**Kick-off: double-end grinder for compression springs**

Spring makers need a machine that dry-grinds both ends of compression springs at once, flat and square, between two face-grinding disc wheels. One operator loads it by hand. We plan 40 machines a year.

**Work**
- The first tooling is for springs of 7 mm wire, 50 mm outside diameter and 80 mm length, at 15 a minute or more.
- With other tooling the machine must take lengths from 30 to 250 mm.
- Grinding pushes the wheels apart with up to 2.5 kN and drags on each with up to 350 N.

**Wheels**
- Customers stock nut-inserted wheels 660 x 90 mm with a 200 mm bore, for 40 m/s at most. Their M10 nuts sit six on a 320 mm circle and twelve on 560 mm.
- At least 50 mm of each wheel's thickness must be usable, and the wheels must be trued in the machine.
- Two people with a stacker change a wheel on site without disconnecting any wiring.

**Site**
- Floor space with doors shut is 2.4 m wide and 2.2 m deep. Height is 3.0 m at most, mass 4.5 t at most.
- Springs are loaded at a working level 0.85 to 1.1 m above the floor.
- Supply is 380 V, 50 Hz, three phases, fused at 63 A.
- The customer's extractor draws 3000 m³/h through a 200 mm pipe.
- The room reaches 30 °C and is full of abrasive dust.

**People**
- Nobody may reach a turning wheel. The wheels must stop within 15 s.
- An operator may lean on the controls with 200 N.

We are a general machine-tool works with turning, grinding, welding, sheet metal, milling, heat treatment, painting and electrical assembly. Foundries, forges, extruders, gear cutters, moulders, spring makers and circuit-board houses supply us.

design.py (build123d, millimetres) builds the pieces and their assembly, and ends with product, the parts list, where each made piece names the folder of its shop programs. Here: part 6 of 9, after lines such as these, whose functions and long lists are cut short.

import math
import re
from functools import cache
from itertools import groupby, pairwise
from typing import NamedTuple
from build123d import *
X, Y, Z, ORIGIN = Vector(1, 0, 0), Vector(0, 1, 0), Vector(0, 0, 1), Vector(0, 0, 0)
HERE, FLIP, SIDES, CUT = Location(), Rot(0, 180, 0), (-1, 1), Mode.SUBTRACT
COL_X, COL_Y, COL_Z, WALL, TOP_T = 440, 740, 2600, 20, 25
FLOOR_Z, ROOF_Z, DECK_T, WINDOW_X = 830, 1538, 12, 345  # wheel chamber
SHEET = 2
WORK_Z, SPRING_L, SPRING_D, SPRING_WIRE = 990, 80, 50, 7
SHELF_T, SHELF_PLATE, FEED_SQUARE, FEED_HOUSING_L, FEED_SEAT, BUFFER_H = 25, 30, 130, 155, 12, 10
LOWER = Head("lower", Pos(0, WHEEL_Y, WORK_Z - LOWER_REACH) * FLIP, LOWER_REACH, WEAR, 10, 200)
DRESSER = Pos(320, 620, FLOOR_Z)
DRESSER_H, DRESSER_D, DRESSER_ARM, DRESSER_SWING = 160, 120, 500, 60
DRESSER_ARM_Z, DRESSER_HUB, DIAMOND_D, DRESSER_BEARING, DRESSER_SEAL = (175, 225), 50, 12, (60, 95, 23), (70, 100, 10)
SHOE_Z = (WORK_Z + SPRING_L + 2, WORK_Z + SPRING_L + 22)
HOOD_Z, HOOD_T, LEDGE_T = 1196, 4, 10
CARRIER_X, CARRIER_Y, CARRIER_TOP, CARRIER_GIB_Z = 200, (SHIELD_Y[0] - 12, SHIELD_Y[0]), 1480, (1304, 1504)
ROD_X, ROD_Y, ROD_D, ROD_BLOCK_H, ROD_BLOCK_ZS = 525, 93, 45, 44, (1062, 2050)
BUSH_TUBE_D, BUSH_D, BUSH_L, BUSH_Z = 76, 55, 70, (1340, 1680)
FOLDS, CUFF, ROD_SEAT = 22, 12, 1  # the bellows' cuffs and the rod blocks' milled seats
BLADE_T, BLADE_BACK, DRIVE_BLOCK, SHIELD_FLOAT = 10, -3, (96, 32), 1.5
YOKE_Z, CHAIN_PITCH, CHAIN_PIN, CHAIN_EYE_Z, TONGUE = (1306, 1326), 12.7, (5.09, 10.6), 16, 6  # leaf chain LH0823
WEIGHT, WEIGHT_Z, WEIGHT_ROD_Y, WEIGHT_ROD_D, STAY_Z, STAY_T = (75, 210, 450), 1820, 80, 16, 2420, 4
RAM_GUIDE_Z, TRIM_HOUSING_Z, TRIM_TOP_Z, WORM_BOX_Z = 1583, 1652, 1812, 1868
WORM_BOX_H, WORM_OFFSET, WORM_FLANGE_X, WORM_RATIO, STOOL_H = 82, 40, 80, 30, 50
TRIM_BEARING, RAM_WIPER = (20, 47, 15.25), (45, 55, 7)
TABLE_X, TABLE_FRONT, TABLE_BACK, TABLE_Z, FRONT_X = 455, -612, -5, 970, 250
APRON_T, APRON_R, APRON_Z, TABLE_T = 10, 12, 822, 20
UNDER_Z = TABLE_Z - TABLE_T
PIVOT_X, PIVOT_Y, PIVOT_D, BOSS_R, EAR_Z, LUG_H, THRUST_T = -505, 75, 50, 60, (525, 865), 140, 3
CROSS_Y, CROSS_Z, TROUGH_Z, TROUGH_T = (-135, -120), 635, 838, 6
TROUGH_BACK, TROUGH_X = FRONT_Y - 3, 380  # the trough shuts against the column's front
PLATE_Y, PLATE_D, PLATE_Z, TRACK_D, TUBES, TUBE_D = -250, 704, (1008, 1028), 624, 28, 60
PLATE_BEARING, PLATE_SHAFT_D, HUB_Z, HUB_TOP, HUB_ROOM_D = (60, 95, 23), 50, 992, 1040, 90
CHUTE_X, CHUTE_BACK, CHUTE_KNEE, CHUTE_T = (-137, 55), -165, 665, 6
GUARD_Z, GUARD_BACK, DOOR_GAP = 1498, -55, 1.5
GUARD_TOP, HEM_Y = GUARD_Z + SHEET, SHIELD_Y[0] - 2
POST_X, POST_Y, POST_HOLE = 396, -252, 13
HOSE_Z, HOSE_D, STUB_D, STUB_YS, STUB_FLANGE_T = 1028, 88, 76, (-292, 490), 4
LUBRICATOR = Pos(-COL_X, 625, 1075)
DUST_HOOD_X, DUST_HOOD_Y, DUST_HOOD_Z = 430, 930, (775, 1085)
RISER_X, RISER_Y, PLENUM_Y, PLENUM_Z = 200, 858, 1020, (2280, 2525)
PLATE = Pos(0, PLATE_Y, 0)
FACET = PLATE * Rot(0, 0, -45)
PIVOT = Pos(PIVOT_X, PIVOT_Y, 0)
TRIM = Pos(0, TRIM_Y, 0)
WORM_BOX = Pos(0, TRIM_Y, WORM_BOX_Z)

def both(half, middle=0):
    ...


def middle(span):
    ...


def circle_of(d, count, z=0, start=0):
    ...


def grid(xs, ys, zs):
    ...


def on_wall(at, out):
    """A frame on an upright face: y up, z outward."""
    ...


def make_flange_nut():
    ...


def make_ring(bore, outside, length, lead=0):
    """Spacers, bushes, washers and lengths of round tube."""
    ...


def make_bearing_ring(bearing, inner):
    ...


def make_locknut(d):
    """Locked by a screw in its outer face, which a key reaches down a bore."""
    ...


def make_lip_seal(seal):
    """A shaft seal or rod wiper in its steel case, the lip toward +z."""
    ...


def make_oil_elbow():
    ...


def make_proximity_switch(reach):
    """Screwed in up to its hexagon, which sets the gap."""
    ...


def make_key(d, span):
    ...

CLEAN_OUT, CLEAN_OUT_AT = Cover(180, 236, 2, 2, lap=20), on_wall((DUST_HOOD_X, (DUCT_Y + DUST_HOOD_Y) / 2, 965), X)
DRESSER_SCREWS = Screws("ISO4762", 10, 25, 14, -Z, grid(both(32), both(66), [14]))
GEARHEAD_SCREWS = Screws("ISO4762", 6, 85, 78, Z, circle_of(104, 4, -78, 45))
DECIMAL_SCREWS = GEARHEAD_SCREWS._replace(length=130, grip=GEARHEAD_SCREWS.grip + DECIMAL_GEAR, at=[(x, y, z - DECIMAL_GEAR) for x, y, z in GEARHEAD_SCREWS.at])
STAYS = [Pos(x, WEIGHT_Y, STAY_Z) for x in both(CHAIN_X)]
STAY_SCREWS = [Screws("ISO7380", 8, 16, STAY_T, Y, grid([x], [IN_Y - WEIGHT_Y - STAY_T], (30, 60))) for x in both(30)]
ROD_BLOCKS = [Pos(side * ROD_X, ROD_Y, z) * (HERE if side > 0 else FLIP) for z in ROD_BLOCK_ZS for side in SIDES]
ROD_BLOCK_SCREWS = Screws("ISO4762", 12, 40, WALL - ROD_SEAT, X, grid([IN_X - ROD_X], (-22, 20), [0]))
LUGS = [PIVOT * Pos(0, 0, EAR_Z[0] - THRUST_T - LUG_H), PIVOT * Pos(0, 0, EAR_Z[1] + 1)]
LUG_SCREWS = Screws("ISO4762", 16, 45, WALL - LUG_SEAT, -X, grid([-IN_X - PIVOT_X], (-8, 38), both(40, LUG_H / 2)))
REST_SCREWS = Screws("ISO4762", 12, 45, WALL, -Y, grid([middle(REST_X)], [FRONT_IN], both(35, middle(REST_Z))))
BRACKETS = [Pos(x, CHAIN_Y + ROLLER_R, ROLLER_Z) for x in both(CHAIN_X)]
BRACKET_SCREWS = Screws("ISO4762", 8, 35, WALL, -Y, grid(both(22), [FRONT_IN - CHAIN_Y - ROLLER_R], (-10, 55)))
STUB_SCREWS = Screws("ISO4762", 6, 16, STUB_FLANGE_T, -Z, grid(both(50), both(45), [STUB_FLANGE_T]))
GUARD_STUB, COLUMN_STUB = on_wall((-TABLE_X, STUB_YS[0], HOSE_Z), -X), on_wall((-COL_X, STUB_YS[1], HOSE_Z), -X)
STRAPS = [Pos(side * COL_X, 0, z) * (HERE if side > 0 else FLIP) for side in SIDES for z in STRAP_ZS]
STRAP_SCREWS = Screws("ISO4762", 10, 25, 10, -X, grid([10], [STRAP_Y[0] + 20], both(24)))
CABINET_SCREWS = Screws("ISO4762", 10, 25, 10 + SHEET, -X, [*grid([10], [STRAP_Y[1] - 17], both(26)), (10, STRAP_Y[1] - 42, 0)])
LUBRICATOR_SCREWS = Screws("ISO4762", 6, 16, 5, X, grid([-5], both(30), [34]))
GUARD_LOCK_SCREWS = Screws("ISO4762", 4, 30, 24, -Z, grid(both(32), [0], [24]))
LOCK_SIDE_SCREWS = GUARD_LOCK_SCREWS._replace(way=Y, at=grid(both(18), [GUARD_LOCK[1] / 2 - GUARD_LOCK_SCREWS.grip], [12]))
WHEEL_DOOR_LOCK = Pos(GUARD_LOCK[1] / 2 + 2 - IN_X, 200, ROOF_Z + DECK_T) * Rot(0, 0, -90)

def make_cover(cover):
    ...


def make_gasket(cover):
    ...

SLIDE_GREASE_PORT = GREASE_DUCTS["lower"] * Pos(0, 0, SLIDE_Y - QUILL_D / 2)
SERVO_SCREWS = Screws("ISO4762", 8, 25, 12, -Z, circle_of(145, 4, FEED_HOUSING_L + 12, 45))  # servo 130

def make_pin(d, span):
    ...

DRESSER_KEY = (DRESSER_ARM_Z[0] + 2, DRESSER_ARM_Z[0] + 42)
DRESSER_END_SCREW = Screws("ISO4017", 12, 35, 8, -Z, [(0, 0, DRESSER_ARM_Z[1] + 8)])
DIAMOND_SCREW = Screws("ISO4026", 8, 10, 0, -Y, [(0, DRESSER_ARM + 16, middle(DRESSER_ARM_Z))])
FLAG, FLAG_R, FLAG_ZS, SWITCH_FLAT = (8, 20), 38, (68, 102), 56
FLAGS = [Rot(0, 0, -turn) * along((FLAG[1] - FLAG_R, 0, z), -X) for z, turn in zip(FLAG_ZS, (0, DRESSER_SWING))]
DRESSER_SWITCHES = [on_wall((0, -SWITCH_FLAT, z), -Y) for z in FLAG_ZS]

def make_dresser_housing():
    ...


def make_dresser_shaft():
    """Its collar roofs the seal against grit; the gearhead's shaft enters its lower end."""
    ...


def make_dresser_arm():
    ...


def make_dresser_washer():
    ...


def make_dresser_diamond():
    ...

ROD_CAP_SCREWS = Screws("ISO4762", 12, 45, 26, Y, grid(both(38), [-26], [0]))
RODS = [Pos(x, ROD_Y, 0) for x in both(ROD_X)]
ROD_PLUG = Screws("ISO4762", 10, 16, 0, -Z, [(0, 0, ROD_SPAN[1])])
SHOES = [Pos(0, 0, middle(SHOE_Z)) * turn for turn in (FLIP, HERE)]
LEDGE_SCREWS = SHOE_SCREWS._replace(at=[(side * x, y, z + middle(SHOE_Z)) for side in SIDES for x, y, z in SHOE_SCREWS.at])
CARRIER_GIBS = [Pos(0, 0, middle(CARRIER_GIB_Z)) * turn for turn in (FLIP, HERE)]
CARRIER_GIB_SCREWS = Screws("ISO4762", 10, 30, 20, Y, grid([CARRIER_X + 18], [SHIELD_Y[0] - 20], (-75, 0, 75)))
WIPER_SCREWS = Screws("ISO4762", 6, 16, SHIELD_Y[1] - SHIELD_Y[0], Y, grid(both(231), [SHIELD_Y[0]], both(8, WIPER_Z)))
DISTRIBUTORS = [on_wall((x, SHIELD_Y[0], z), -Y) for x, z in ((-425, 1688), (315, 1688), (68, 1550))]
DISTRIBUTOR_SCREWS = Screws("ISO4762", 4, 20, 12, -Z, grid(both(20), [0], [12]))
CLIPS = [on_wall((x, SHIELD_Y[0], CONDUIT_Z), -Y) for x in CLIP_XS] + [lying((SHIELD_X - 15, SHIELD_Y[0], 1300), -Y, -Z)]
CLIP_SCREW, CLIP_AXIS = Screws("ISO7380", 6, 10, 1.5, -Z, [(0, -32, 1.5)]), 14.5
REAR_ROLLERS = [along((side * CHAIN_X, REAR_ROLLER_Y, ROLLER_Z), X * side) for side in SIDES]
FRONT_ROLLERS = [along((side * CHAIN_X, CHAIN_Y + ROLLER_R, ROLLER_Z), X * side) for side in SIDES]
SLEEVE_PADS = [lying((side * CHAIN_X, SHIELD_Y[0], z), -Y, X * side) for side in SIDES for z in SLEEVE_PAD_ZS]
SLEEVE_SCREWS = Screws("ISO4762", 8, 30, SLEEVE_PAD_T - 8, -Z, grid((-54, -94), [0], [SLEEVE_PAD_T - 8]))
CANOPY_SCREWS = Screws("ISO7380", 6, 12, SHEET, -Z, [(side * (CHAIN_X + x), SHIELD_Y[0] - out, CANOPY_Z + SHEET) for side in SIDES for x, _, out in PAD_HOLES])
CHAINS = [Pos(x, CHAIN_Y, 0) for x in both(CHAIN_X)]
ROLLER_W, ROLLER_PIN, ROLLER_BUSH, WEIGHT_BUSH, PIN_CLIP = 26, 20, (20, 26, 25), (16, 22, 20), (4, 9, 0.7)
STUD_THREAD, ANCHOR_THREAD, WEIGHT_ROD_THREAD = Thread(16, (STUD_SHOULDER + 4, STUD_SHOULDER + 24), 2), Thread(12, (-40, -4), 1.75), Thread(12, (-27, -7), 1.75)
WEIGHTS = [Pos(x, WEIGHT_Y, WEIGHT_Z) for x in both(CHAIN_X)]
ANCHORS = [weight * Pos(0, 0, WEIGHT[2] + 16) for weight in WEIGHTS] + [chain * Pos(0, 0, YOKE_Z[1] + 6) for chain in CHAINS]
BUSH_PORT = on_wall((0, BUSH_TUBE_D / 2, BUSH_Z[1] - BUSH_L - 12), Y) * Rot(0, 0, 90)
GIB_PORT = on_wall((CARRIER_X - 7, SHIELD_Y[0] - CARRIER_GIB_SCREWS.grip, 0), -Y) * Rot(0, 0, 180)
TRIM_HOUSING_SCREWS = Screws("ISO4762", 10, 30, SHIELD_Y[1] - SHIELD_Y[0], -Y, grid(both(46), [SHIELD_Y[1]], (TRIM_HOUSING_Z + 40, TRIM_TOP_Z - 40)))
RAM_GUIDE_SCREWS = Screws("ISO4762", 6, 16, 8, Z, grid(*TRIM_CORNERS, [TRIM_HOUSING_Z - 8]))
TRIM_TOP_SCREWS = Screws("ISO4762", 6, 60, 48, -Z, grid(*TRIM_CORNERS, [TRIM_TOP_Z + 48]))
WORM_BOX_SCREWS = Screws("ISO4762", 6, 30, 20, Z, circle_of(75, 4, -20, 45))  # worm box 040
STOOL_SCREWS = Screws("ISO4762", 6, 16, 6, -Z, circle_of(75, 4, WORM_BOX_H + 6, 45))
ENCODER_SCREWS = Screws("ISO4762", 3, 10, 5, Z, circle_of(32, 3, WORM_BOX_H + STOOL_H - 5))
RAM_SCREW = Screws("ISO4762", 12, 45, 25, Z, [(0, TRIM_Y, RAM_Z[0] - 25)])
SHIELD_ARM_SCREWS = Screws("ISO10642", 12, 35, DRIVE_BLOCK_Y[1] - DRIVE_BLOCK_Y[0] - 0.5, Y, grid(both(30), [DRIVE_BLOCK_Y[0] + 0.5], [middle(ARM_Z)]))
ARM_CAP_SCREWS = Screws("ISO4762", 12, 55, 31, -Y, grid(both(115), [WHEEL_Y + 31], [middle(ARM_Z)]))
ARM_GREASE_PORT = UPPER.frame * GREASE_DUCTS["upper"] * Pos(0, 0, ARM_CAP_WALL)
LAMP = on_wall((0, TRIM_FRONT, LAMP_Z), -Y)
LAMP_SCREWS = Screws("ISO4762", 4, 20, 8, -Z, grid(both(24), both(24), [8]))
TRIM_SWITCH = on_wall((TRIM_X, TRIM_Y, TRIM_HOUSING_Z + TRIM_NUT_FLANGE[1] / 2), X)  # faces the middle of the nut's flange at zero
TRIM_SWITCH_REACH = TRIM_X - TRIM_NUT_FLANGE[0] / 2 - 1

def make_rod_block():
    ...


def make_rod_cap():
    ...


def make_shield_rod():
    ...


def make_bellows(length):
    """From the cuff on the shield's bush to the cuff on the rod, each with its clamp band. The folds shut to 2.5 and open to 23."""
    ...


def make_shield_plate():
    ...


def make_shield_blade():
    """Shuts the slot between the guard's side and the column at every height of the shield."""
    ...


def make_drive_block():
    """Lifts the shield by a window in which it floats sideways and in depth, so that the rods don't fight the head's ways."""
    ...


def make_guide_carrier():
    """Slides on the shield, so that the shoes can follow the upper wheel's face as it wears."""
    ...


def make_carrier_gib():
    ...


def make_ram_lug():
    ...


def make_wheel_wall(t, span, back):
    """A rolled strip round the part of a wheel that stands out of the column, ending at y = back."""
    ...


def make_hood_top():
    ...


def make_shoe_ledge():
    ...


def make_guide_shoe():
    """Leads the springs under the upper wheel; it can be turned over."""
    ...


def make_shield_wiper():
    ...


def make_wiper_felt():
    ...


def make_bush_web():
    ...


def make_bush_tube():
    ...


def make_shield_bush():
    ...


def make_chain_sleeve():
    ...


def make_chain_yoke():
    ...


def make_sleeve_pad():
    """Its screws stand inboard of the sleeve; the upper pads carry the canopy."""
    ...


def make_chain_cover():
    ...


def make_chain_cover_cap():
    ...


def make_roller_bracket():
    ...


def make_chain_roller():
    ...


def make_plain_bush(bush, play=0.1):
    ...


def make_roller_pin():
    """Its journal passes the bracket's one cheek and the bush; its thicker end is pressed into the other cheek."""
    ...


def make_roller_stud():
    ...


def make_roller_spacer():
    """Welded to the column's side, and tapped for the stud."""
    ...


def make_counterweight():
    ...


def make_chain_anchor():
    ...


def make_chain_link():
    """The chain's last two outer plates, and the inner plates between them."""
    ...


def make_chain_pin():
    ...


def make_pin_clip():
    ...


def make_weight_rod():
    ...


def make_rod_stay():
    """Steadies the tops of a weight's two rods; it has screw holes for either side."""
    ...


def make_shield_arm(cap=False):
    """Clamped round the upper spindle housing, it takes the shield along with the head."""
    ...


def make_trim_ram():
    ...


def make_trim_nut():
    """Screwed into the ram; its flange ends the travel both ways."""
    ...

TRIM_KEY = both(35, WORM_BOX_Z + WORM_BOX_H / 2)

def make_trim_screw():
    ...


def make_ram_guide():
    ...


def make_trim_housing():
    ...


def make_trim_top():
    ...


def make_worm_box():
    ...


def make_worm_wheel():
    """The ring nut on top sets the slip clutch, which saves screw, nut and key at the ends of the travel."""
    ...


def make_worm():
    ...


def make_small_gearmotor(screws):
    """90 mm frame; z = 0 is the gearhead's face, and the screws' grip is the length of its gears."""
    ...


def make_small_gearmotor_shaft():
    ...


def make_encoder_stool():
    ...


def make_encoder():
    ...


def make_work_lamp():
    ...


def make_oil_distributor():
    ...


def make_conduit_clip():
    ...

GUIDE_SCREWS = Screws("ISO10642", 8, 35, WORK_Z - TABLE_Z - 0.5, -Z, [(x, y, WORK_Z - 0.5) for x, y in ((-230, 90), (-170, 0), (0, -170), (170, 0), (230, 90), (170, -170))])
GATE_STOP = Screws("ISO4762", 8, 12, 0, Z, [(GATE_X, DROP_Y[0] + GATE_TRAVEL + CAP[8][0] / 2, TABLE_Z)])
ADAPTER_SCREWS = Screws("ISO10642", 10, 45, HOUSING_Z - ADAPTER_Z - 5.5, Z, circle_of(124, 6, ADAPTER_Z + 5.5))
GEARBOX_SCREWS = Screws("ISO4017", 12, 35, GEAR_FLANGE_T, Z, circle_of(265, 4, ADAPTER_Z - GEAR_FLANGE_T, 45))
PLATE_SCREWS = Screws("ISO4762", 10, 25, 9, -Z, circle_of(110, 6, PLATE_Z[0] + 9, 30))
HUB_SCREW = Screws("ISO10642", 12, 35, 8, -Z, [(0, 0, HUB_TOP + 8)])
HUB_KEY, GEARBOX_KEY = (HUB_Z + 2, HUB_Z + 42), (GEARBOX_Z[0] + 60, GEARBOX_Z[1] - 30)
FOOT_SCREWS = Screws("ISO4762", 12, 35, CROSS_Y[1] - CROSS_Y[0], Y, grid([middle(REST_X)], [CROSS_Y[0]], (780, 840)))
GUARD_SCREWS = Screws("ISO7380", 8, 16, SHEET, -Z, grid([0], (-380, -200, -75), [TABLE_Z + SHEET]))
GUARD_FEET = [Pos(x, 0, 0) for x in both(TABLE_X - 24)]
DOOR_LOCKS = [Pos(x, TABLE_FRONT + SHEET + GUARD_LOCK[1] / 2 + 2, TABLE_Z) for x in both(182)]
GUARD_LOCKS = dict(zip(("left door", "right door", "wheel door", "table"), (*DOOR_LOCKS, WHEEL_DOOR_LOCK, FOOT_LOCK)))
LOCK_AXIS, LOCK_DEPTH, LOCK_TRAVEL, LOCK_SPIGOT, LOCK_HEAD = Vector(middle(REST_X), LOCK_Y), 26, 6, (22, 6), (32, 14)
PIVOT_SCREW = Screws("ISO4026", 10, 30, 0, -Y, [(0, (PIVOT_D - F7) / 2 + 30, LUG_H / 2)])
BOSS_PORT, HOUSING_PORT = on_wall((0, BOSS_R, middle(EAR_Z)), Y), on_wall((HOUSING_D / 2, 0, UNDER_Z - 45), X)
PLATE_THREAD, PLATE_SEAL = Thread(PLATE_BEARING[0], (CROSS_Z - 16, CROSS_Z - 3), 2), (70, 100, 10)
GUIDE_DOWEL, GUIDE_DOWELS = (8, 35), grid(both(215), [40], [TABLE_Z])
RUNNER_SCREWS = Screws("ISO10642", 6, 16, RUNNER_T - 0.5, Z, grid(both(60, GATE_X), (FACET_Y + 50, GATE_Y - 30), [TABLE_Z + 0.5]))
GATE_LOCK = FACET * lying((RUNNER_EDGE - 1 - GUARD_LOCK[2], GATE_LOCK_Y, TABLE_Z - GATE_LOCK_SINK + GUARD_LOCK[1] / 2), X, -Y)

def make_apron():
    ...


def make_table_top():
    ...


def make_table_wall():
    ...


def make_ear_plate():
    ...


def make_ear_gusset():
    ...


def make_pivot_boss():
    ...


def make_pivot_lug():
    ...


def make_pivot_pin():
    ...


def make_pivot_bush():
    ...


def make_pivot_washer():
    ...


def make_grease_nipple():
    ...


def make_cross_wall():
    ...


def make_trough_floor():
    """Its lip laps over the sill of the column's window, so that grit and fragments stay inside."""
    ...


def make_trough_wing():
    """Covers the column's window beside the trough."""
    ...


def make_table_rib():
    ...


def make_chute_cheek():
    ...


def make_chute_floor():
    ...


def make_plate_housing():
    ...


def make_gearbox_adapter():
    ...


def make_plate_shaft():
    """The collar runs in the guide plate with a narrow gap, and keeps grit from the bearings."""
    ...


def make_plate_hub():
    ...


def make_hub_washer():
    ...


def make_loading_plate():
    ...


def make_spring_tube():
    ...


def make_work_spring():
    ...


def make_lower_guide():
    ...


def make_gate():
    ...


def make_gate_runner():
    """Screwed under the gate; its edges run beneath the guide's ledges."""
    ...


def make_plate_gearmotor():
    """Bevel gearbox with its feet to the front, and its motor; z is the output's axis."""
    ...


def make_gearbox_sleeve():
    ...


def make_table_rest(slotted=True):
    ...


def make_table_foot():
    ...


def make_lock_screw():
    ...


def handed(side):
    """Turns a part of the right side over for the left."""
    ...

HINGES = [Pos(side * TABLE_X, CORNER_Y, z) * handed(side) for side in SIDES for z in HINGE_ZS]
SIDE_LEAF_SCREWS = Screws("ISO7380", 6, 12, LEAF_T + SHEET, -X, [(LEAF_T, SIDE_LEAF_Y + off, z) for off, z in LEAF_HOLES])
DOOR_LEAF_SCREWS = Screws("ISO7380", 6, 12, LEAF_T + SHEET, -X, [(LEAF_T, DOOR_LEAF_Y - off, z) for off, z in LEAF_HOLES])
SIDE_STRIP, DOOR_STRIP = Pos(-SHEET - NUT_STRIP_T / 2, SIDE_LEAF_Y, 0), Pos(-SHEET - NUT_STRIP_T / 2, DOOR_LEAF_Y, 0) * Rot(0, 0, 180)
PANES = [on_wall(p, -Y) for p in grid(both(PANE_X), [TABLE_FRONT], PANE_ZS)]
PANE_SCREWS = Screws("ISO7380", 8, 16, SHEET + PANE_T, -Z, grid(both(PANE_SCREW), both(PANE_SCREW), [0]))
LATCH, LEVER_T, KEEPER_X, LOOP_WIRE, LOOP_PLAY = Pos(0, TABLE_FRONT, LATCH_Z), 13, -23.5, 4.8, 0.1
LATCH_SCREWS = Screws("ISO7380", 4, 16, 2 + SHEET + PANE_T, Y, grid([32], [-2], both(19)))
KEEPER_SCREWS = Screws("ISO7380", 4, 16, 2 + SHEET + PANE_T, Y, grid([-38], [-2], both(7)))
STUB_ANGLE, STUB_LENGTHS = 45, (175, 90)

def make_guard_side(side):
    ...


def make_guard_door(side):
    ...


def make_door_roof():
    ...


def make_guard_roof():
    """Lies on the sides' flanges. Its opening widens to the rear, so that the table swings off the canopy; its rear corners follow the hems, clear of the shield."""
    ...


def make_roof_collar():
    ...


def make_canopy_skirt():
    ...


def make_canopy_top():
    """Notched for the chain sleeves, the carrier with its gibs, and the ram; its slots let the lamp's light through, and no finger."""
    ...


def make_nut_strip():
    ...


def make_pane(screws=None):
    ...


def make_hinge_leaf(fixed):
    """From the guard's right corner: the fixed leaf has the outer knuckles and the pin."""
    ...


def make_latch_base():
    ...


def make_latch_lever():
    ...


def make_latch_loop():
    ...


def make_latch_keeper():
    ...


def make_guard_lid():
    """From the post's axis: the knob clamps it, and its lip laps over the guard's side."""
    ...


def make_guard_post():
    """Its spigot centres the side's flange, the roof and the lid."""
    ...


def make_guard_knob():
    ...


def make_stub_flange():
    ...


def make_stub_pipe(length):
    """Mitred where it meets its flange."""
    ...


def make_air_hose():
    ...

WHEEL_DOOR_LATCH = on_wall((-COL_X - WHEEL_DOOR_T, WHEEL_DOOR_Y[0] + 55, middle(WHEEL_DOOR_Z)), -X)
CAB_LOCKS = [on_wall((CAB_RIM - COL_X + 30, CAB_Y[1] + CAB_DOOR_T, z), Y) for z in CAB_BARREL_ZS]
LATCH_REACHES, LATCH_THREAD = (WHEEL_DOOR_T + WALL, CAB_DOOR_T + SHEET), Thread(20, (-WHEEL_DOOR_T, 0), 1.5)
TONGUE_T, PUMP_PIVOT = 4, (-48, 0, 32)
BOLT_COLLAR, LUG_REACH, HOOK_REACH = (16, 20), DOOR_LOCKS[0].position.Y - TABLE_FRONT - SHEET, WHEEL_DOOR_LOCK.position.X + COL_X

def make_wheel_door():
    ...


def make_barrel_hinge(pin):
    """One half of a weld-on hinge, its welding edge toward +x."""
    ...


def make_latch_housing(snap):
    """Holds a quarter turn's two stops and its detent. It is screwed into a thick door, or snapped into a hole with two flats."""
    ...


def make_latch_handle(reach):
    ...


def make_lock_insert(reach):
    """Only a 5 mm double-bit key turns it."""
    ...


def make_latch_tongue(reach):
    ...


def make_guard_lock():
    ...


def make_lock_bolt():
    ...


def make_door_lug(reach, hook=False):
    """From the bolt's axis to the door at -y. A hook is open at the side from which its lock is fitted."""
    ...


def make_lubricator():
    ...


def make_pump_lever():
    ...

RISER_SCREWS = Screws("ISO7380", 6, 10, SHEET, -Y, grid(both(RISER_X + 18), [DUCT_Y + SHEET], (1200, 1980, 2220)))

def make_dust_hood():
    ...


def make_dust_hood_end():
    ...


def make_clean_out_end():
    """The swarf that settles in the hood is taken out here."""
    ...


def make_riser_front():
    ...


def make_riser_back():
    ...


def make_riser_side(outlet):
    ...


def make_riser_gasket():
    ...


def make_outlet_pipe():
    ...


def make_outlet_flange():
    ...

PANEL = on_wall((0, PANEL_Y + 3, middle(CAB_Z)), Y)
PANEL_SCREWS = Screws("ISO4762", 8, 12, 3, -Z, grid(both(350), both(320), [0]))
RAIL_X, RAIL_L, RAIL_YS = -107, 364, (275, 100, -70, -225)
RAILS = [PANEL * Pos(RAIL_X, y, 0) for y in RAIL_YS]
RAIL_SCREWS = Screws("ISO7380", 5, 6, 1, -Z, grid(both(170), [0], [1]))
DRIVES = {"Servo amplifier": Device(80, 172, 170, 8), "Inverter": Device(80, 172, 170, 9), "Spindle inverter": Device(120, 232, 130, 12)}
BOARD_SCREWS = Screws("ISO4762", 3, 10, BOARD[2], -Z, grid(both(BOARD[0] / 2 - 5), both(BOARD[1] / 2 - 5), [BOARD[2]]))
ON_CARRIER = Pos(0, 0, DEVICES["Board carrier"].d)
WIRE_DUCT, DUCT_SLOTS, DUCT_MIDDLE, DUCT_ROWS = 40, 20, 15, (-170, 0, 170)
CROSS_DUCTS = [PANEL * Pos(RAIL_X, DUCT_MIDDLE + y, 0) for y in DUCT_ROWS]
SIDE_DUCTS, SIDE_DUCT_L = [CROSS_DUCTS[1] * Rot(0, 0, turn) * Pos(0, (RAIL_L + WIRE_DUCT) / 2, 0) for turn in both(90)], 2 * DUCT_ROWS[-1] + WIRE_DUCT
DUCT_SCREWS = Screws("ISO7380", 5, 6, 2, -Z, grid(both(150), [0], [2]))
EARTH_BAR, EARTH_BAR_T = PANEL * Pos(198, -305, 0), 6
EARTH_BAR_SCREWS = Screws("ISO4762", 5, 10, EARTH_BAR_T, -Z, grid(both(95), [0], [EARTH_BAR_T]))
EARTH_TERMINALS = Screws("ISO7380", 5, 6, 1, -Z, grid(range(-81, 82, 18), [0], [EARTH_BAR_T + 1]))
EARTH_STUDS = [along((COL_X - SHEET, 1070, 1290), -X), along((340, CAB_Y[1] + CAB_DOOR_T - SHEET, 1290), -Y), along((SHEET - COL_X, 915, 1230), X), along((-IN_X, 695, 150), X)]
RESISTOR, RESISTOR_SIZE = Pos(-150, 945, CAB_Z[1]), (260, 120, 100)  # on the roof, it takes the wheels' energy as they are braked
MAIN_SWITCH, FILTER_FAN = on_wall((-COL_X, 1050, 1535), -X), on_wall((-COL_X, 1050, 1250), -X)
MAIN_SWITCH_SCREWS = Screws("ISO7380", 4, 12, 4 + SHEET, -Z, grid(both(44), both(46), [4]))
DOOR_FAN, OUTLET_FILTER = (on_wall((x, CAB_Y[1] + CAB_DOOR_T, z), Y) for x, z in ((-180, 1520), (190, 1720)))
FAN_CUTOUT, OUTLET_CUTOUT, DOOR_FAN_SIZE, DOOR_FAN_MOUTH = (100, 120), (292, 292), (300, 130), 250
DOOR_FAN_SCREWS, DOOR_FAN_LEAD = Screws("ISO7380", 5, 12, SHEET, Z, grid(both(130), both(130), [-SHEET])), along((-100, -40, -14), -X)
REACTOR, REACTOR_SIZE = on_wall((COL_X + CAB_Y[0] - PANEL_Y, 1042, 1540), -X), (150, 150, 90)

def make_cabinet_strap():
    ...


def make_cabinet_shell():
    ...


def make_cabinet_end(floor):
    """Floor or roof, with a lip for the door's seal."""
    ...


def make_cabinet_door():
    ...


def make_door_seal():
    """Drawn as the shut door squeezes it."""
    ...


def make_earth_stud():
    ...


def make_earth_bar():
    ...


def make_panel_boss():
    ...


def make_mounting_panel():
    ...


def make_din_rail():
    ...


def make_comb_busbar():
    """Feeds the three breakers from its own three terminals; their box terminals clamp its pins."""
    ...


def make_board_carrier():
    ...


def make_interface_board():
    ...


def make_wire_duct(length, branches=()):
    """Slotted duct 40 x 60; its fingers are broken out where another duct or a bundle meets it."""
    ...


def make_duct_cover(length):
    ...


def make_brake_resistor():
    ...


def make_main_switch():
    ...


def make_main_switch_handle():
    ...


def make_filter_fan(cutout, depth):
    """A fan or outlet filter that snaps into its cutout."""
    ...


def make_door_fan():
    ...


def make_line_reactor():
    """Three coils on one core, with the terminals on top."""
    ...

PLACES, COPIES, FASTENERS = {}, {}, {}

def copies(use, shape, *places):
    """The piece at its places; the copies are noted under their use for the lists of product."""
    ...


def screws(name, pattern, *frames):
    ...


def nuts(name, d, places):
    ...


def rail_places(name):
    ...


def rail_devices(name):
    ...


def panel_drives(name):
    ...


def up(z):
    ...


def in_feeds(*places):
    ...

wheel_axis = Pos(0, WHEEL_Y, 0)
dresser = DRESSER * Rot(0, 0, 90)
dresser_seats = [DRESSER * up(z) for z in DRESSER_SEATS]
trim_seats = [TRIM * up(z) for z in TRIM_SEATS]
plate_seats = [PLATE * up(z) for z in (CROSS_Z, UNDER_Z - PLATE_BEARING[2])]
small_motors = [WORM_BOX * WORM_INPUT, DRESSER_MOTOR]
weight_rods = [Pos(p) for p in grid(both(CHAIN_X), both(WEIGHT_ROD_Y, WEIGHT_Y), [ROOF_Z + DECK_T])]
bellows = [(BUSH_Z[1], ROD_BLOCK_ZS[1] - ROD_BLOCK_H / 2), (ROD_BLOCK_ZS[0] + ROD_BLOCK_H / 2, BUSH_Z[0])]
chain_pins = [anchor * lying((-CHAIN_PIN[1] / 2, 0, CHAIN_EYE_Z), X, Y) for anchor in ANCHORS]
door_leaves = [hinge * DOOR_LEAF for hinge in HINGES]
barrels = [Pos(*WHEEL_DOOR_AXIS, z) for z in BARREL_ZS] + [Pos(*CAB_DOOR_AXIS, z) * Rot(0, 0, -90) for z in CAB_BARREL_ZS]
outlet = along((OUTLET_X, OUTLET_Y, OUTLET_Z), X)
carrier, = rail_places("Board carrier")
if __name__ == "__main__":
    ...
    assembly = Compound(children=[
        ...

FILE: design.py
        *copies("Feed servo shaft", make_pin(22, (FEED_HOUSING_L - 58, FEED_HOUSING_L + 39.9)), *in_feeds()),  # Feed servo shaft
        *screws("Servo screw", SERVO_SCREWS, *in_feeds()),  # Servo screw

        *copies("Dresser housing", make_dresser_housing(), DRESSER),  # Dresser housing
        *screws("Dresser housing screw", DRESSER_SCREWS, DRESSER),  # Cabinet screw
        *copies("Dresser shaft", make_dresser_shaft(), dresser),  # Dresser shaft
        *copies("Dresser bearing inner", make_bearing_ring(DRESSER_BEARING, True), *dresser_seats),  # Plate bearing inner
        *copies("Dresser bearing outer", make_bearing_ring(DRESSER_BEARING, False), *dresser_seats),  # Plate bearing outer
        *copies("Dresser locknut", make_locknut(DRESSER_BEARING[0]), dresser_seats[0] * FLIP),  # Plate locknut
        *copies("Dresser seal", make_lip_seal(DRESSER_SEAL), DRESSER * up(DRESSER_H) * FLIP),  # Plate seal
        *copies("Dresser flag", make_pin(FLAG[0], (0, FLAG[1])), *[dresser * flag for flag in FLAGS]),  # Dresser flag
        *copies("Dresser switch", make_proximity_switch(SWITCH_FLAT - FLAG_R - 2), *[DRESSER * switch for switch in DRESSER_SWITCHES]),  # Dresser switch
        *copies("Trim switch", make_proximity_switch(TRIM_SWITCH_REACH), TRIM_SWITCH),  # Trim switch
        *copies("Dresser key", make_key(DRESSER_HUB, HUB_KEY), dresser * up(DRESSER_KEY[0] - HUB_KEY[0])),  # Hub key
        *copies("Dresser arm", make_dresser_arm(), dresser),  # Dresser arm
        *copies("Dresser washer", make_dresser_washer(), dresser * up(DRESSER_ARM_Z[1])),  # Dresser washer
        *screws("Dresser arm screw", DRESSER_END_SCREW, dresser),  # Gearbox screw
        *copies("Dressing diamond", make_dresser_diamond(), dresser * Pos(0, DRESSER_ARM, middle(DRESSER_ARM_Z))),  # Dressing diamond
        *screws("Diamond screw", DIAMOND_SCREW, dresser),  # Diamond screw
        *copies("Trim gearmotor", make_small_gearmotor(GEARHEAD_SCREWS), small_motors[0]),  # Trim gearmotor
        *copies("Trim gearmotor shaft", make_small_gearmotor_shaft(), small_motors[0]),  # Trim gearmotor shaft
        *copies("Dresser gearmotor", make_small_gearmotor(DECIMAL_SCREWS), small_motors[1]),  # Dresser gearmotor
        *copies("Dresser gearmotor shaft", make_small_gearmotor_shaft(), small_motors[1]),  # Dresser gearmotor shaft
        *screws("Gearhead screw", GEARHEAD_SCREWS, small_motors[0]),  # Gearhead screw
        *screws("Long gearhead screw", DECIMAL_SCREWS, small_motors[1]),  # Long gearhead screw

        *copies("Rod block", make_rod_block(), *ROD_BLOCKS),  # Rod block
        *screws("Rod block screw", ROD_BLOCK_SCREWS, *ROD_BLOCKS),  # Rod block screw
        *copies("Rod cap", make_rod_cap(), *ROD_BLOCKS),  # Rod cap
        *screws("Rod cap screw", ROD_CAP_SCREWS, *ROD_BLOCKS),  # Way screw
        *copies("Shield rod", make_shield_rod(), *RODS),  # Shield rod
        *screws("Rod end screw", ROD_PLUG, *RODS),  # Rod end screw
        *copies("Upper bellows", make_bellows(bellows[0][1] - bellows[0][0]), *[rod * up(bellows[0][0]) for rod in RODS]),  # Upper bellows
        *copies("Lower bellows", make_bellows(bellows[1][1] - bellows[1][0]), *[rod * up(bellows[1][1]) * FLIP for rod in RODS]),  # Lower bellows
        *copies("Shield plate", make_shield_plate()),  # Shield plate
        *copies("Shield blade", make_shield_blade(), *[Pos(x, 0, 0) for x in both(COL_X - BLADE_T / 2)]),  # Shield blade
        *copies("Bush web", make_bush_web(), *[on_wall((x, 0, 0), X) for x in both(ROD_X)]),  # Bush web
        *copies("Bush tube", make_bush_tube(), *RODS),  # Bush tube
        *copies("Shield bush", make_shield_bush(), *[rod * up(z) for rod in RODS for z in (BUSH_Z[0] - CUFF, BUSH_Z[1] + CUFF - BUSH_L)]),  # Shield bush
        *copies("Bush oil elbow", make_oil_elbow(), *[rod * BUSH_PORT for rod in RODS]),  # Oil elbow
        *copies("Guide carrier", make_guide_carrier()),  # Guide carrier
        *copies("Carrier gib", make_carrier_gib(), *CARRIER_GIBS),  # Carrier gib
        *screws("Carrier gib screw", CARRIER_GIB_SCREWS, *CARRIER_GIBS),  # Wheel screw
        *copies("Gib oil elbow", make_oil_elbow(), *[gib * GIB_PORT for gib in CARRIER_GIBS]),  # Oil elbow
        *copies("Ram lug", make_ram_lug()),  # Ram lug
        *copies("Hood wall", make_wheel_wall(HOOD_T, (SHOE_Z[1], HOOD_Z), CARRIER_Y[0]), wheel_axis),  # Hood wall
        *copies("Hood top", make_hood_top(), wheel_axis),  # Hood top
        *copies("Shoe ledge", make_shoe_ledge()),  # Shoe ledge
        *copies("Guide shoe", make_guide_shoe(), *SHOES),  # Guide shoe
        *screws("Shoe screw", LEDGE_SCREWS),  # Cabinet screw
        *copies("Shield wiper", make_shield_wiper()),  # Shield wiper
        *copies("Wiper felt", make_wiper_felt()),  # Wiper felt
        *screws("Wiper screw", WIPER_SCREWS),  # Wiper screw
        *copies("Oil distributor", make_oil_distributor(), *DISTRIBUTORS),  # Oil distributor
        *screws("Distributor screw", DISTRIBUTOR_SCREWS, *DISTRIBUTORS),  # Distributor screw
        *copies("Conduit clip", make_conduit_clip(), *CLIPS),  # Conduit clip
        *screws("Clip screw", CLIP_SCREW, *CLIPS),  # Clip screw
        *copies("Chain sleeve", make_chain_sleeve(), *CHAINS),  # Chain sleeve
        *copies("Sleeve pad", make_sleeve_pad(), *SLEEVE_PADS),  # Sleeve pad
        *screws("Sleeve screw", SLEEVE_SCREWS, *SLEEVE_PADS),  # Nut flange screw
        *copies("Chain yoke", make_chain_yoke(), *CHAINS),  # Chain yoke
        *copies("Chain cover", make_chain_cover(), *CHAINS),  # Chain cover
        *copies("Chain cover cap", make_chain_cover_cap(), *CHAINS),  # Chain cover cap
        *copies("Roller bracket", make_roller_bracket(), *BRACKETS),  # Roller bracket
        *screws("Roller bracket screw", BRACKET_SCREWS, *BRACKETS),  # Roller bracket screw
        *copies("Chain roller", make_chain_roller(), *FRONT_ROLLERS, *REAR_ROLLERS),  # Chain roller
        *copies("Roller bush", make_plain_bush(ROLLER_BUSH, play=0), *[roller * up(-ROLLER_BUSH[2] / 2) for roller in FRONT_ROLLERS + REAR_ROLLERS]),  # Roller bush
        *copies("Roller pin", make_roller_pin(), *FRONT_ROLLERS),  # Roller pin
        *copies("Roller stud", make_roller_stud(), *REAR_ROLLERS),  # Roller stud
        *copies("Roller spacer", make_roller_spacer(), *REAR_ROLLERS),  # Roller spacer
        *copies("Counterweight", make_counterweight(), *WEIGHTS),  # Counterweight
        *copies("Weight bush", make_plain_bush(WEIGHT_BUSH), *[weight * Pos(p) for weight in WEIGHTS for p in grid([0], both(WEIGHT_ROD_Y), (0, WEIGHT[2] - WEIGHT_BUSH[2]))]),  # Weight bush
        *copies("Chain anchor", make_chain_anchor(), *ANCHORS),  # Chain anchor
        *nuts("Anchor nut", ANCHOR_THREAD.d, [weight * up(WEIGHT[2]) for weight in WEIGHTS] + [chain * up(YOKE_Z[0]) * FLIP for chain in CHAINS]),  # Anchor nut
        *copies("Chain end link", make_chain_link(), *ANCHORS),  # Chain end link
        *copies("Chain pin", make_chain_pin(), *chain_pins),  # Chain pin
        *copies("Chain pin clip", make_pin_clip(), *[pin * up(CHAIN_PIN[1]) for pin in chain_pins]),  # Chain pin clip
        *copies("Weight rod", make_weight_rod(), *weight_rods),  # Weight rod
        *nuts("Weight rod nut", WEIGHT_ROD_THREAD.d, [rod * up(-DECK_T) * FLIP for rod in weight_rods]),  # Anchor nut
        *copies("Rod stay", make_rod_stay(), *STAYS),  # Rod stay
        *[s for pattern, stay in zip(STAY_SCREWS, STAYS) for s in screws("Stay screw", pattern, stay)],  # Guard screw

        *copies("Shield arm", make_shield_arm()),  # Shield arm
        *copies("Shield arm cap", make_shield_arm(cap=True)),  # Shield arm cap
        *screws("Arm cap screw", ARM_CAP_SCREWS),  # Arm cap screw
        *copies("Drive block", make_drive_block()),  # Drive block
        *screws("Shield screw", SHIELD_ARM_SCREWS),  # Shield screw
        *copies("Trim ram", make_trim_ram(), TRIM),  # Trim ram
        *screws("Ram screw", RAM_SCREW),  # Way screw
        *copies("Trim nut", make_trim_nut(), TRIM),  # Trim nut
        *copies("Trim screw", make_trim_screw(), TRIM),  # Trim screw
        *copies("Trim key", make_key(18, TRIM_KEY), TRIM),  # Trim key
        *copies("Trim bearing inner", make_bearing_ring(TRIM_BEARING, True), *trim_seats),  # Trim bearing inner
        *copies("Trim bearing outer", make_bearing_ring(TRIM_BEARING, False), *trim_seats),  # Trim bearing outer
        *copies("Trim locknut", make_locknut(TRIM_BEARING[0]), trim_seats[1] * up(TRIM_BEARING[2])),  # Trim locknut
        *copies("Ram guide", make_ram_guide()),  # Ram guide
        *copies("Ram wiper", make_lip_seal(RAM_WIPER), TRIM * up(RAM_GUIDE_Z + RAM_WIPER[2]) * FLIP),  # Ram wiper
        *screws("Ram guide screw", RAM_GUIDE_SCREWS),  # Wiper screw
        *copies("Trim housing", make_trim_housing()),  # Trim housing
        *screws("Trim housing screw", TRIM_HOUSING_SCREWS),  # Wheel screw
        *copies("Trim top", make_trim_top()),  # Trim top
        *screws("Trim top screw", TRIM_TOP_SCREWS),  # Trim top screw
        *copies("Worm box", make_worm_box(), WORM_BOX),  # Worm box
        *copies("Worm box output", make_worm_wheel(), WORM_BOX),  # Worm box output
        *copies("Worm box input", make_worm(), small_motors[0]),  # Worm box input
        *screws("Worm box screw", WORM_BOX_SCREWS, WORM_BOX),  # Worm box screw
        *copies("Encoder stool", make_encoder_stool(), WORM_BOX),  # Encoder stool
        *screws("Stool screw", STOOL_SCREWS, WORM_BOX),  # Wiper screw
        *copies("Trim encoder", make_encoder(), WORM_BOX),  # Trim encoder
        *copies("Trim encoder hub", make_ring(8, 14, 29.9), WORM_BOX * up(WORM_BOX_H + STOOL_H)),  # Trim encoder hub
        *screws("Encoder screw", ENCODER_SCREWS, WORM_BOX),  # Encoder screw
        *copies("Work lamp", make_work_lamp(), LAMP),  # Work lamp
        *screws("Lamp screw", LAMP_SCREWS, LAMP),  # Distributor screw

        *copies("Pivot lug", make_pivot_lug(), *LUGS),  # Pivot lug
        *screws("Lug screw", LUG_SCREWS, *LUGS),  # Lug screw
        *copies("Pivot pin", make_pivot_pin(), PIVOT),  # Pivot pin
        *screws("Pivot screw", PIVOT_SCREW, *LUGS),  # Pivot screw
        *copies("Pivot washer", make_pivot_washer(), PIVOT * up(EAR_Z[0] - THRUST_T)),  # Pivot washer
        *copies("Pivot bush", make_pivot_bush(), *[PIVOT * up(z) for z in (EAR_Z[0], EAR_Z[1] - BUSH_L)]),  # Pivot bush
        *copies("Pivot boss", make_pivot_boss(), PIVOT),  # Pivot boss
        *copies("Apron", make_apron()),  # Apron
        *copies("Table top", make_table_top()),  # Table top
        *copies("Table wall", make_table_wall()),  # Table wall
        *copies("Ear plate", make_ear_plate(), up(EAR_Z[0]), up(EAR_Z[1] - APRON_T)),  # Ear plate
        *copies("Ear gusset", make_ear_gusset(), *[Pos(-TABLE_X, y, EAR_Z[1]) for y in (-285, -135)]),  # Ear gusset
        *copies("Cross wall", make_cross_wall()),  # Cross wall
        *copies("Trough wall", make_wheel_wall(TROUGH_T, (TROUGH_Z, UNDER_Z), TROUGH_BACK), wheel_axis),  # Trough wall
        *copies("Trough floor", make_trough_floor()),  # Trough floor
        *copies("Trough wing", make_trough_wing(), *[up((TROUGH_Z + UNDER_Z) / 2) * handed(s) for s in SIDES]),  # Trough wing
        *copies("Table rib", make_table_rib()),  # Table rib
        *copies("Chute cheek", make_chute_cheek(), *[FACET * Pos(x, 0, 0) for x in (CHUTE_X[0] - CHUTE_T, CHUTE_X[1])]),  # Chute cheek
        *copies("Chute floor", make_chute_floor(), FACET),  # Chute floor
        *copies("Plate housing", make_plate_housing(), PLATE),  # Plate housing
        *copies("Grease nipple", make_grease_nipple(), PIVOT * BOSS_PORT, PLATE * HOUSING_PORT),  # Grease nipple

        *copies("Spindle nipple", make_grease_nipple(), ARM_GREASE_PORT, LOWER.frame * SLIDE_GREASE_PORT),  # Grease nipple
        *copies("Table foot", make_table_foot()),  # Table foot
        *screws("Table foot screw", FOOT_SCREWS),  # Backing plate screw
        *copies("Table rest", make_table_rest()),  # Table rest
        *screws("Table rest screw", REST_SCREWS),  # Way screw
        *copies("Lock screw", make_lock_screw(), Pos(LOCK_AXIS)),  # Lock screw
        *copies("Plate shaft", make_plate_shaft(), PLATE),  # Plate shaft
        *copies("Plate bearing inner", make_bearing_ring(PLATE_BEARING, True), *plate_seats),  # Plate bearing inner
        *copies("Plate bearing outer", make_bearing_ring(PLATE_BEARING, False), *plate_seats),  # Plate bearing outer
        *copies("Plate locknut", make_locknut(PLATE_BEARING[0]), plate_seats[0] * FLIP),  # Plate locknut
        *copies("Plate seal", make_lip_seal(PLATE_SEAL), PLATE * up(UNDER_Z + 3)),  # Plate seal
        *copies("Gearbox adapter", make_gearbox_adapter(), PLATE),  # Gearbox adapter
        *screws("Adapter screw", ADAPTER_SCREWS, PLATE),  # Adapter screw
        *copies("Plate gearmotor", make_plate_gearmotor(), PLATE),  # Plate gearmotor
        *copies("Plate gearmotor output", make_gearbox_sleeve(), PLATE),  # Plate gearmotor output
        *screws("Gearbox screw", GEARBOX_SCREWS, PLATE),  # Gearbox screw
        *copies("Gearbox key", make_key(PLATE_SHAFT_D, GEARBOX_KEY), PLATE),  # Gearbox key
        *copies("Hub key", make_key(PLATE_SHAFT_D, HUB_KEY), PLATE),  # Hub key
        *copies("Plate hub", make_plate_hub(), PLATE),  # Plate hub
        *copies("Hub washer", make_hub_washer(), PLATE),  # Hub washer
        *screws("Hub screw", HUB_SCREW, PLATE),  # Shield screw
        *copies("Loading plate", make_loading_plate(), PLATE),  # Loading plate
        *screws("Loading plate screw", PLATE_SCREWS, PLATE),  # Cabinet screw
        *copies("Carrier tube", make_spring_tube(), *[PLATE * Pos(p) for p in circle_of(TRACK_D, TUBES)]),  # Carrier tube
        *copies("Workpiece", make_work_spring(), *[PLATE * Pos(p) for p in circle_of(TRACK_D, TUBES, WORK_Z)[4::7]]),  # Workpiece
        *copies("Lower guide", make_lower_guide()),  # Lower guide
        *screws("Guide screw", GUIDE_SCREWS, PLATE),  # Guide screw
        *copies("Guide dowel", make_pin(GUIDE_DOWEL[0], (0, GUIDE_DOWEL[1])), *[PLATE * Pos(p) * up(-GUIDE_DOWEL[1] / 2) for p in GUIDE_DOWELS]),  # Guide dowel
        *copies("Gate", make_gate(), FACET),  # Gate
        *copies("Gate runner", make_gate_runner(), FACET),  # Gate runner
        *screws("Runner screw", RUNNER_SCREWS, FACET),  # Runner screw
        *screws("Gate stop screw", GATE_STOP, FACET),  # Mounting panel screw

        *copies("Left guard side", make_guard_side(-1)),  # Left guard side
        *copies("Right guard side", make_guard_side(1)),  # Right guard side
        *screws("Guard screw", GUARD_SCREWS, *GUARD_FEET),  # Guard screw
        *copies("Guard post", make_guard_post(), *[Pos(x, POST_Y, 0) for x in both(POST_X)]),  # Guard post
        *copies("Guard roof", make_guard_roof()),  # Guard roof
        *copies("Roof collar", make_roof_collar()),  # Roof collar
        *copies("Canopy top", make_canopy_top()),  # Canopy top
        *copies("Canopy skirt", make_canopy_skirt()),  # Canopy skirt
        *screws("Canopy screw", CANOPY_SCREWS),  # Cover screw
        *copies("Guard lid", make_guard_lid(), *[Pos(s * POST_X, POST_Y, GUARD_TOP) * Rot(0, 0, 90 - 90 * s) for s in SIDES]),  # Guard lid
        *copies("Guard knob", make_guard_knob(), *[Pos(x, POST_Y, GUARD_TOP + SHEET) for x in both(POST_X)]),  # Guard knob
        *copies("Left door", make_guard_door(-1)),  # Left door
        *copies("Right door", make_guard_door(1)),  # Right door
        *copies("Door roof", make_door_roof(), *[up(GUARD_Z - SHEET / 2) * handed(s) for s in SIDES]),  # Door roof
        *copies("Lower pane", make_pane(), *PANES[::2]),  # Lower pane
        *copies("Left upper pane", make_pane(KEEPER_SCREWS), PANES[1]),  # Left upper pane
        *copies("Right upper pane", make_pane(LATCH_SCREWS), PANES[3]),  # Right upper pane
        *screws("Pane screw", PANE_SCREWS, *PANES),  # Guard screw
        *copies("Pane nut", make_flange_nut(), *PANE_SCREWS.nuts(*PANES)),  # Pane nut
        *copies("Hinge side leaf", make_hinge_leaf(True), *HINGES),  # Hinge side leaf
        *copies("Hinge door leaf", make_hinge_leaf(False), *HINGES),  # Hinge door leaf
        *screws("Side leaf screw", SIDE_LEAF_SCREWS, *HINGES),  # Cover screw
        *copies("Side nut strip", make_nut_strip(), *[hinge * SIDE_STRIP for hinge in HINGES]),  # Hinge nut strip
        *screws("Door leaf screw", DOOR_LEAF_SCREWS, *door_leaves),  # Cover screw
        *copies("Door nut strip", make_nut_strip(), *[leaf * DOOR_STRIP for leaf in door_leaves]),  # Hinge nut strip
        *copies("Latch base", make_latch_base(), LATCH),  # Latch base
        *copies("Latch lever", make_latch_lever(), LATCH),  # Latch lever
        *copies("Latch loop", make_latch_loop(), LATCH),  # Latch loop
        *copies("Latch keeper", make_latch_keeper(), LATCH),  # Latch keeper
        *screws("Latch screw", KEEPER_SCREWS, LATCH),  # Latch screw
        *screws("Latch screw", LATCH_SCREWS, LATCH),  # Latch screw
        *nuts("Latch nut", 4, KEEPER_SCREWS.nuts(LATCH) + LATCH_SCREWS.nuts(LATCH)),  # Latch nut
        *copies("Guard lock", make_guard_lock(), *GUARD_LOCKS.values()),  # Guard lock
        *copies("Guard lock bolt", make_lock_bolt(), *GUARD_LOCKS.values()),  # Guard lock bolt
        *screws("Guard lock screw", GUARD_LOCK_SCREWS, *GUARD_LOCKS.values()),  # Guard lock screw
        *copies("Gate lock", make_guard_lock(), GATE_LOCK),  # Guard lock
        *copies("Gate lock bolt", make_lock_bolt(), GATE_LOCK),  # Guard lock bolt
        *screws("Gate lock screw", LOCK_SIDE_SCREWS, GATE_LOCK),  # Guard lock screw
        *copies("Door lug", make_door_lug(LUG_REACH), *DOOR_LOCKS),  # Door lug
        *copies("Wheel door hook", make_door_lug(HOOK_REACH, hook=True), WHEEL_DOOR_LOCK),  # Wheel door hook
        *copies("Stub flange", make_stub_flange(), GUARD_STUB, COLUMN_STUB),  # Stub flange
        *copies("Guard stub", make_stub_pipe(STUB_LENGTHS[0]), GUARD_STUB * up(STUB_FLANGE_T) * Rot(0, 0, 180) * Rot(0, STUB_ANGLE, 0)),  # Guard stub
        *copies("Column stub", make_stub_pipe(STUB_LENGTHS[1]), COLUMN_STUB * up(STUB_FLANGE_T) * Rot(0, STUB_ANGLE, 0)),  # Column stub
        *screws("Stub screw", STUB_SCREWS, GUARD_STUB, COLUMN_STUB),  # Wiper screw
        *nuts("Stub nut", 6, STUB_SCREWS.nuts(GUARD_STUB * up(-SHEET))),  # Stub nut
        *copies("Air hose", make_air_hose(), up(HOSE_Z)),  # Air hose

        *copies("Wheel door", make_wheel_door()),  # Wheel door
        *copies("Barrel hinge pin", make_barrel_hinge(True), *barrels),  # Barrel hinge pin
        *copies("Barrel hinge socket", make_barrel_hinge(False), *[barrel * Rot(0, 0, -90) for barrel in barrels]),  # Barrel hinge socket
        *copies("Wheel door latch housing", make_latch_housing(False), WHEEL_DOOR_LATCH),  # Wheel door latch housing
        *copies("Wheel door handle", make_latch_handle(LATCH_REACHES[0]), WHEEL_DOOR_LATCH),  # Wheel door handle
        *copies("Wheel door tongue", make_latch_tongue(LATCH_REACHES[0]), WHEEL_DOOR_LATCH),  # Wheel door tongue
        *copies("Cabinet lock housing", make_latch_housing(True), *CAB_LOCKS),  # Cabinet lock housing
        *copies("Cabinet lock insert", make_lock_insert(LATCH_REACHES[1]), *CAB_LOCKS),  # Cabinet lock insert
        *copies("Cabinet door tongue", make_latch_tongue(LATCH_REACHES[1]), *CAB_LOCKS),  # Cabinet door tongue
        *nuts("Tongue nut", 8, [latch * up(-reach - TONGUE_T) * FLIP for latches, reach in zip(([WHEEL_DOOR_LATCH], CAB_LOCKS), LATCH_REACHES) for latch in latches]),  # Tongue nut
        *copies("Lubricator", make_lubricator(), LUBRICATOR),  # Lubricator
        *copies("Lubricator lever", make_pump_lever(), LUBRICATOR),  # Lubricator lever
        *screws("Lubricator screw", LUBRICATOR_SCREWS, LUBRICATOR),  # Wiper screw

        *copies("Dust hood", make_dust_hood()),  # Dust hood
        *copies("Dust hood end", make_dust_hood_end(), Pos(SHEET / 2 - DUST_HOOD_X, 0, 0)),  # Dust hood end
        *copies("Cleanout end", make_clean_out_end()),  # Cleanout end
        *copies("Cleanout cover", make_cover(CLEAN_OUT), CLEAN_OUT_AT),  # Cleanout cover
        *copies("Cleanout gasket", make_gasket(CLEAN_OUT), CLEAN_OUT_AT),  # Cleanout gasket
        *screws("Cleanout screw", CLEAN_OUT.screws, CLEAN_OUT_AT),  # Cover screw
        *copies("Riser front", make_riser_front()),  # Riser front
        *copies("Riser gasket", make_riser_gasket()),  # Riser gasket
        *copies("Riser back", make_riser_back()),  # Riser back
        *copies("Left riser side", make_riser_side(True), Pos(SHEET / 2 - RISER_X, 0, 0)),  # Left riser side
        *copies("Right riser side", make_riser_side(False), Pos(RISER_X - SHEET / 2, 0, 0)),  # Right riser side
        *copies("Outlet pipe", make_outlet_pipe(), outlet * up(6)),  # Outlet pipe
        *copies("Outlet flange", make_outlet_flange(), outlet),  # Outlet flange
        *screws("Riser screw", RISER_SCREWS),  # Clip screw

        *copies("Cabinet strap", make_cabinet_strap(), *STRAPS),  # Cabinet strap
        *screws("Strap screw", STRAP_SCREWS, *STRAPS),  # Cabinet screw
        *screws("Cabinet screw", CABINET_SCREWS, *STRAPS),  # Cabinet screw
        *nuts("Cabinet nut", 10, CABINET_SCREWS.nuts(*STRAPS)),  # Gib nut
        *copies("Cabinet shell", make_cabinet_shell()),  # Cabinet shell
        *copies("Cabinet floor", make_cabinet_end(True)),  # Cabinet floor
        *copies("Cabinet roof", make_cabinet_end(False)),  # Cabinet roof
        *copies("Cabinet door", make_cabinet_door()),  # Cabinet door
        *copies("Panel boss", make_panel_boss(), *PANEL_SCREWS.nuts(PANEL)),  # Panel boss
        *copies("Mounting panel", make_mounting_panel(), PANEL),  # Mounting panel
        *screws("Mounting panel screw", PANEL_SCREWS, PANEL),  # Mounting panel screw
        *copies("DIN rail", make_din_rail(), *RAILS),  # DIN rail
        *screws("Rail screw", RAIL_SCREWS, *RAILS),  # Rail screw
        *rail_devices("Motor breaker"),  # Motor breaker
        *rail_devices("Line contactor"),  # Line contactor
        *rail_devices("Power supply"),  # Power supply
        *rail_devices("Safety relay"),  # Safety relay
        *rail_devices("Controller"),  # Controller
        *rail_devices("Reversing relay"),  # Reversing relay
        *rail_devices("Fuse holder"),  # Fuse holder
        *rail_devices("Current transformer"),  # Current transformer
        *rail_devices("Speed controller"),  # Speed controller
        *rail_devices("Run capacitor"),  # Run capacitor
        *rail_devices("Mains terminals"),  # Mains terminals
        *rail_devices("Roof terminals"),  # Roof terminals
        *rail_devices("Signal terminals"),  # Signal terminals
        *rail_devices("End clamp"),  # End clamp
        *copies("Comb busbar", make_comb_busbar(), rail_places("Motor breaker")[1]),  # Comb busbar
        *copies("Board carrier", make_board_carrier(), carrier),  # Board carrier
        *copies("Interface board", make_interface_board(), carrier * ON_CARRIER),  # Interface board
        *screws("Board screw", BOARD_SCREWS, carrier * ON_CARRIER),  # Encoder screw
        *copies("Cross duct", make_wire_duct(RAIL_L), *CROSS_DUCTS),  # Cross duct
        *copies("Cross duct cover", make_duct_cover(RAIL_L), *CROSS_DUCTS),  # Cross duct cover
        *copies("Side duct", make_wire_duct(SIDE_DUCT_L, DUCT_ROWS), *SIDE_DUCTS),  # Side duct
        *copies("Side duct cover", make_duct_cover(SIDE_DUCT_L), *SIDE_DUCTS),  # Side duct cover
        *screws("Duct screw", DUCT_SCREWS, *CROSS_DUCTS, *SIDE_DUCTS),  # Rail screw
        *copies("Earth bar", make_earth_bar(), EARTH_BAR),  # Earth bar
        *screws("Earth bar screw", EARTH_BAR_SCREWS, EARTH_BAR),  # Earth bar screw
        *screws("Earth terminal screw", EARTH_TERMINALS, EARTH_BAR),  # Rail screw
        *copies("Earth stud", make_earth_stud(), *EARTH_STUDS),  # Earth stud
        *nuts("Earth nut", 6, [stud * up(3) for stud in EARTH_STUDS]),  # Stub nut
        *copies("Door seal", make_door_seal()),  # Door seal
        *panel_drives("Servo amplifier"),  # Servo amplifier
        *panel_drives("Inverter"),  # Inverter
        *panel_drives("Spindle inverter"),  # Spindle inverter
        *[s for name, drive in DRIVES.items() for s in screws("Amplifier screw", drive.screws, *PLACES[name])],  # Earth bar screw
        *copies("Brake resistor", make_brake_resistor(), RESISTOR),  # Brake resistor
        *copies("Main switch", make_main_switch(), MAIN_SWITCH),  # Main switch
        *copies("Main switch handle", make_main_switch_handle(), MAIN_SWITCH),  # Main switch handle
        *copies("Filter fan", make_filter_fan(FAN_CUTOUT, 50), FILTER_FAN),  # Filter fan
        *copies("Outlet filter", make_filter_fan(OUTLET_CUTOUT, 22), OUTLET_FILTER),  # Outlet filter
        *screws("Device screw", MAIN_SWITCH_SCREWS, MAIN_SWITCH),  # Device screw
        *copies("Door fan", make_door_fan(), DOOR_FAN),  # Door fan
        *screws("Door fan screw", DOOR_FAN_SCREWS, DOOR_FAN),  # Way wiper screw
        *copies("Line reactor", make_line_reactor(), REACTOR),  # Line reactor
